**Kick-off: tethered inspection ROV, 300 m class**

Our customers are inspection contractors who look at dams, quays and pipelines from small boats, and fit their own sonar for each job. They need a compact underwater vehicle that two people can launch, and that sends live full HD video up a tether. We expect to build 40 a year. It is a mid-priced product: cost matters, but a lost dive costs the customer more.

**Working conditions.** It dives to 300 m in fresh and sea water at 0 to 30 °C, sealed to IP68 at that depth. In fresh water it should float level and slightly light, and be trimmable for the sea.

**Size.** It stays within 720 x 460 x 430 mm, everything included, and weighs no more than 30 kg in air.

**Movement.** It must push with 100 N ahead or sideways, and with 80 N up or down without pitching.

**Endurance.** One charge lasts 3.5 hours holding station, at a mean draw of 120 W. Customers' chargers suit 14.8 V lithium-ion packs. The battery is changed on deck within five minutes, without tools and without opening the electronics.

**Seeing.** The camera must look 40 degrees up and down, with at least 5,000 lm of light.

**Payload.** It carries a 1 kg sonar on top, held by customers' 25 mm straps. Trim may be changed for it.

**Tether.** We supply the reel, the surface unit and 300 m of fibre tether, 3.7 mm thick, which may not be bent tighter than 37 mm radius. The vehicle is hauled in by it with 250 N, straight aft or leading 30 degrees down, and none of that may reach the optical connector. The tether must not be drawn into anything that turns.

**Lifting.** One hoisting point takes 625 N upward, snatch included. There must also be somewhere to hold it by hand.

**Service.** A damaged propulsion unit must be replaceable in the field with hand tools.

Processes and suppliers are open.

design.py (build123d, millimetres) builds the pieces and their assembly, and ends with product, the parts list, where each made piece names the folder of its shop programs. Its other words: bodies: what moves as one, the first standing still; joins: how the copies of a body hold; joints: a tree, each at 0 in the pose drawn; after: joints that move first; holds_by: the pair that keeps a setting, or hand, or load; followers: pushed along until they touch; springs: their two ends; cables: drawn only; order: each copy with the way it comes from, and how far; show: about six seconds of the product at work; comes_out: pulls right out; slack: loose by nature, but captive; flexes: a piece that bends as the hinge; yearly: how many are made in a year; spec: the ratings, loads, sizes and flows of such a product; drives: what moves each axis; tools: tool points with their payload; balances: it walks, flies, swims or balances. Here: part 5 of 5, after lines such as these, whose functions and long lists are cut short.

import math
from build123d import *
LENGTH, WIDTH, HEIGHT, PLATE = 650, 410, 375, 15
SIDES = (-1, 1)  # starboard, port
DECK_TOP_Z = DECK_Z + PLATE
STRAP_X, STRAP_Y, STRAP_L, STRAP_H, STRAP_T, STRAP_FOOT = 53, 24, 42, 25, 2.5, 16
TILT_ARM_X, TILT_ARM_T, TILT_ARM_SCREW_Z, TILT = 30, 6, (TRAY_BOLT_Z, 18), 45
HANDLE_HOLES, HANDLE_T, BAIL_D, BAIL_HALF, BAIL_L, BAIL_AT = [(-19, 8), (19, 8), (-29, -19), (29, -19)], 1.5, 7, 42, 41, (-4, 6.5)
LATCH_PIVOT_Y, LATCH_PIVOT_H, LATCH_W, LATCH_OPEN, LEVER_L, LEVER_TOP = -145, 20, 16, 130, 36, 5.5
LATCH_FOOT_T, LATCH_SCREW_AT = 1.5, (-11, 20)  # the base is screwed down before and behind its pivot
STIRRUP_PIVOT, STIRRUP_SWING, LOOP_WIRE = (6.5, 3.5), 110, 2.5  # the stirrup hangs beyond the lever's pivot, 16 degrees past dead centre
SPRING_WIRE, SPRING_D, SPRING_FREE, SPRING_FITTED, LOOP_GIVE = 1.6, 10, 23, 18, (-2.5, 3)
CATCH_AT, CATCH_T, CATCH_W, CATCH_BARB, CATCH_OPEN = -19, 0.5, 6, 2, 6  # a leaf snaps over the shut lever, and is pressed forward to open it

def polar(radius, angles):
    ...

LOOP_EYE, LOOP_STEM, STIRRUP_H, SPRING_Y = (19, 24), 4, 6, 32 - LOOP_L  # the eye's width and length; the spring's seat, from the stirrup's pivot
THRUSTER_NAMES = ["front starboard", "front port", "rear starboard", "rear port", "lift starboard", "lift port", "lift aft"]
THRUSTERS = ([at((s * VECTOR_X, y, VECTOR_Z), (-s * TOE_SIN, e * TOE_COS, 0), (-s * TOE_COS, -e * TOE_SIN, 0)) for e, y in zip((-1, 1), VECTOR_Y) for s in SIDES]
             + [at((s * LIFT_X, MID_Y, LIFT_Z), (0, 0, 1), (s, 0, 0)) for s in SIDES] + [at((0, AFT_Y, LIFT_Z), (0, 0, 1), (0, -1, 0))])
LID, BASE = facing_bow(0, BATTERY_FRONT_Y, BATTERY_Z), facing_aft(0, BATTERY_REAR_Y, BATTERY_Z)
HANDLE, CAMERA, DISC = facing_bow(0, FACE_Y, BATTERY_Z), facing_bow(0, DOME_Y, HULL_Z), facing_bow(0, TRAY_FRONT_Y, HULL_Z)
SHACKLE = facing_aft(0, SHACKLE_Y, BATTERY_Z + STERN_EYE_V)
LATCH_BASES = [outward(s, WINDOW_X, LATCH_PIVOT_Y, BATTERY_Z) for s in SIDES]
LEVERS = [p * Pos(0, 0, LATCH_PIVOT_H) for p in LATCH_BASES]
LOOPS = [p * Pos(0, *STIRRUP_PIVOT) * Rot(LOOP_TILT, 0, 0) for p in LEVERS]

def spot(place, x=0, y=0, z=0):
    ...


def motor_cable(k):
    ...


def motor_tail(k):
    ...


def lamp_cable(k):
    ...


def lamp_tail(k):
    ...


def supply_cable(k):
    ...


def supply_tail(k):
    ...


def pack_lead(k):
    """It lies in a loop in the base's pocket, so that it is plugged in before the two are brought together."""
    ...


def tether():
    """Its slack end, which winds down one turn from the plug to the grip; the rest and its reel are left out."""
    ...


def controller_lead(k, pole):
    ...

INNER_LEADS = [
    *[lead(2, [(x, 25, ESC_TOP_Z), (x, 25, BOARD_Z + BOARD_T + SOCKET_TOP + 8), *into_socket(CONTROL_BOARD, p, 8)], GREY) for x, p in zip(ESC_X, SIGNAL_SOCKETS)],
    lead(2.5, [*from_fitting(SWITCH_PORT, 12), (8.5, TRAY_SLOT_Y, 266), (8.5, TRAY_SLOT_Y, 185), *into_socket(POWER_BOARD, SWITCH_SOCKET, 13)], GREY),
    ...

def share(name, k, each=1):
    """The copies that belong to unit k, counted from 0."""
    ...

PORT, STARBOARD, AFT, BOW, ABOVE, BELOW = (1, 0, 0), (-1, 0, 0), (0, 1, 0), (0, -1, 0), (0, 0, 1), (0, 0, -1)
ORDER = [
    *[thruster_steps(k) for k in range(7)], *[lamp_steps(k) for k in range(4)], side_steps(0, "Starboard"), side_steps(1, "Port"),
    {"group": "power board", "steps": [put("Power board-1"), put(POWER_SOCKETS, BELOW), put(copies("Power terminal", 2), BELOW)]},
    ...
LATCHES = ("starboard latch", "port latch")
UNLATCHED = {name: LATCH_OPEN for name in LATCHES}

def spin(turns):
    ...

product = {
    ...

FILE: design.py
    "joints": [
        *[{"name": name, "type": "hinge", "on": "frame", "moves": f"{name} rotor", "at": spot(t), "axis": tuple(Vector(spot(t, z=1)) - t.position)} for name, t in zip(THRUSTER_NAMES, THRUSTERS)],
        {"name": "camera tilt", "type": "hinge", "on": "frame", "moves": "camera", "at": spot(CAMERA), "axis": STARBOARD, "range": [-TILT, TILT]},
        *[{"name": f"{name} catch", "type": "hinge", "on": "frame", "moves": f"{name} catch", "at": spot(LATCH_BASES[k], 0, CATCH_AT, LATCH_FOOT_T + 1.5), "axis": (0, 0, -s),
           "range": [0, CATCH_OPEN], "flexes": f"Latch catch-{k + 1}"} for k, (name, s) in enumerate(zip(LATCHES, SIDES))],
        *[{"name": name, "type": "hinge", "on": "frame", "moves": f"{name} lever", "at": spot(LEVERS[k]), "axis": (0, 0, s),
           "range": [0, LATCH_OPEN], "after": {f"{name} catch": CATCH_OPEN}, "holds_by": share("Latch catch", k) + share("Latch lever", k)} for k, (name, s) in enumerate(zip(LATCHES, SIDES))],
        *[{"name": f"{name} stirrup", "type": "hinge", "on": f"{name} lever", "moves": f"{name} stirrup", "at": spot(LOOPS[k]), "axis": (0, 0, s),
           "range": [-STIRRUP_SWING, 0]} for k, (name, s) in enumerate(zip(LATCHES, SIDES))],
        *[{"name": f"{name} loop", "type": "slide", "on": f"{name} stirrup", "moves": f"{name} loop", "at": spot(p, y=SPRING_Y), "axis": tuple(p.position - Vector(spot(p, y=1))),
           "range": list(LOOP_GIVE), "after": {name: LATCH_OPEN}} for name, p in zip(LATCHES, LOOPS)],
        {"name": "battery", "type": "slide", "on": "frame", "moves": "battery", "at": spot(LID), "axis": BOW, "range": [0, 440], "comes_out": True, "after": UNLATCHED},
        {"name": "tether shackle", "type": "hinge", "on": "frame", "moves": "shackle", "at": spot(SHACKLE), "axis": PORT, "slack": True},
        {"name": "battery handle", "type": "hinge", "on": "battery", "moves": "bail", "at": spot(HANDLE, 0, *BAIL_AT), "axis": STARBOARD, "range": [0, 90], "holds_by": "hand"}],
    "followers": [{"joint": f"{name} stirrup", "between": share("Latch loop", k) + share("Keeper", k) + share("Battery rail", k) + ["Front frame-1"], "toward": -1}
                  for k, name in enumerate(LATCHES)],
    "springs": [{"copy": f"Latch spring-{k + 1}", "from": [f"{name} stirrup", spot(LOOPS[k], y=SPRING_Y)], "to": [f"{name} loop", spot(LOOPS[k], y=SPRING_Y + SPRING_FITTED)]}
                for k, name in enumerate(LATCHES)],
    "drives": [
        *[{"joint": name, "by": share("Stator", k) + share("Rotor", k), "rated": 0.5, "peak": 0.8, "speed": 21000} for k, name in enumerate(THRUSTER_NAMES)],
        {"joint": "camera tilt", "by": ["Servo case-1", "Servo output-1"], "rated": 0.15, "peak": 0.3, "speed": 300}],
    "tools": [{"on": "Deck-1", "at": (0, STRAP_Y, DECK_TOP_Z), "payload_kg": 1}],  # a sonar strapped to the deck, for which the eight trim weights come off; an estimate
    "balances": True,
    # 14.8 V, 110 A: cell pack (120 A, 150 A fuse) > battery socket > dock plug > two 10 mm2 cables > unlike supply and return plugs and bulkheads > 240 A terminals > switching transistors
    #   > shunts > a fuse for each load. The main switch in the rear cap works those transistors, so it cuts every drive.
    #   Four thrusters at their peak (96 A) or all seven at their rating (105 A) are borne; the controller reads the shunts and throttles back above 110 A,
    #   or when the sensor beside the transistors passes 85 C.
    #   Seven XT60 sockets > speed controllers (30 A each, 24 A at the motor's peak) > phase plugs > bulkheads > three-core cables > stators. No brakes; commutation is sensorless.
    #   Four lamp sockets (1 A each, with the dimming signal, which is clamped against a flooded lamp) > bulkheads > lamp cables > LED modules.
    # 5 V, 3 A: converter on the power board > control board > tilt servo and computer; the computer feeds the camera and the fibre converter by USB.
    # 3.3 V, 0.1 A: regulator on the control board > controller, inertial unit, compass, depth sensor and both leak probes.
    #   The computer's 5 V plug has five poles and the sensors' 3.3 V plugs have four, so that they can't be swapped.
    #   Every two-pole plug has its signal on pin 1 and ground on pin 2; the leak probes take their 3.3 V through pull-ups on the board.
    # Signals: control board > speed controllers and servo (pulses); computer > fibre converter > fibre connector > tether, whose grip is shackled to the stern eye.
    # The lamp glands are drawn with an open bore, which is potted with epoxy round the cable
    "cables": [*[run(k) for run in (motor_cable, motor_tail) for k in range(7)], *[run(k) for run in (lamp_cable, lamp_tail) for k in range(4)],
               *[run(k) for run in (pack_lead, supply_cable, supply_tail) for k in (0, 1)], tether(),
               *[controller_lead(k, pole) for k in range(7) for pole in (0, 1)], *INNER_LEADS],
    "order": ORDER,
    "show": [
        {"light": True, "seconds": 0.4},
        {"move": {**spin((0, 0, 0, 0, -3, 3, -3)), "camera tilt": -TILT}, "seconds": 1.5},
        {"move": {**spin((4, -4, 4, -4, -4, 4, -4)), "camera tilt": 0}, "seconds": 1.6, "steady": True},
        {"move": {**spin((7, -1, 7, -1, -5, 5, -5)), "camera tilt": TILT}, "seconds": 1.5},
        {"move": {**spin((8, -2, 8, -2, -2, 2, -2)), "camera tilt": 0}, "seconds": 1.2}],
    "spec": {"size": [WIDTH, LENGTH, None], "grams": 25000, "volts": 14.8, "watts": 120, "ip": 68, "run_hours": 3.5,  # watts: while holding station
             "loads": [{"on": "Hoist ring-1", "newtons": 625, "way": ABOVE},  # hoisted by its ring, with a snatch of 2.5 g
                       {"on": "Hoist ring-1", "newtons": 625, "way": (0, *polar(1, [130])[0])},  # and hanging bow up, with the pull leading forward
                       {"on": "Stern eye-1", "newtons": 250, "way": AFT},  # hauled in by its tether
                       {"on": "Stern eye-1", "newtons": 250, "way": (0, *polar(1, [-30])[0])},  # and snagged, with the tether leading down
                       *[{"on": f"Duct-{k + 1}", "newtons": 50, "way": tuple(THRUSTERS[k].position - Vector(spot(THRUSTERS[k], z=way)))}
                         for k, way in ((1, 1), (3, 1), (5, 1), (5, -1))]]},  # full thrust
}
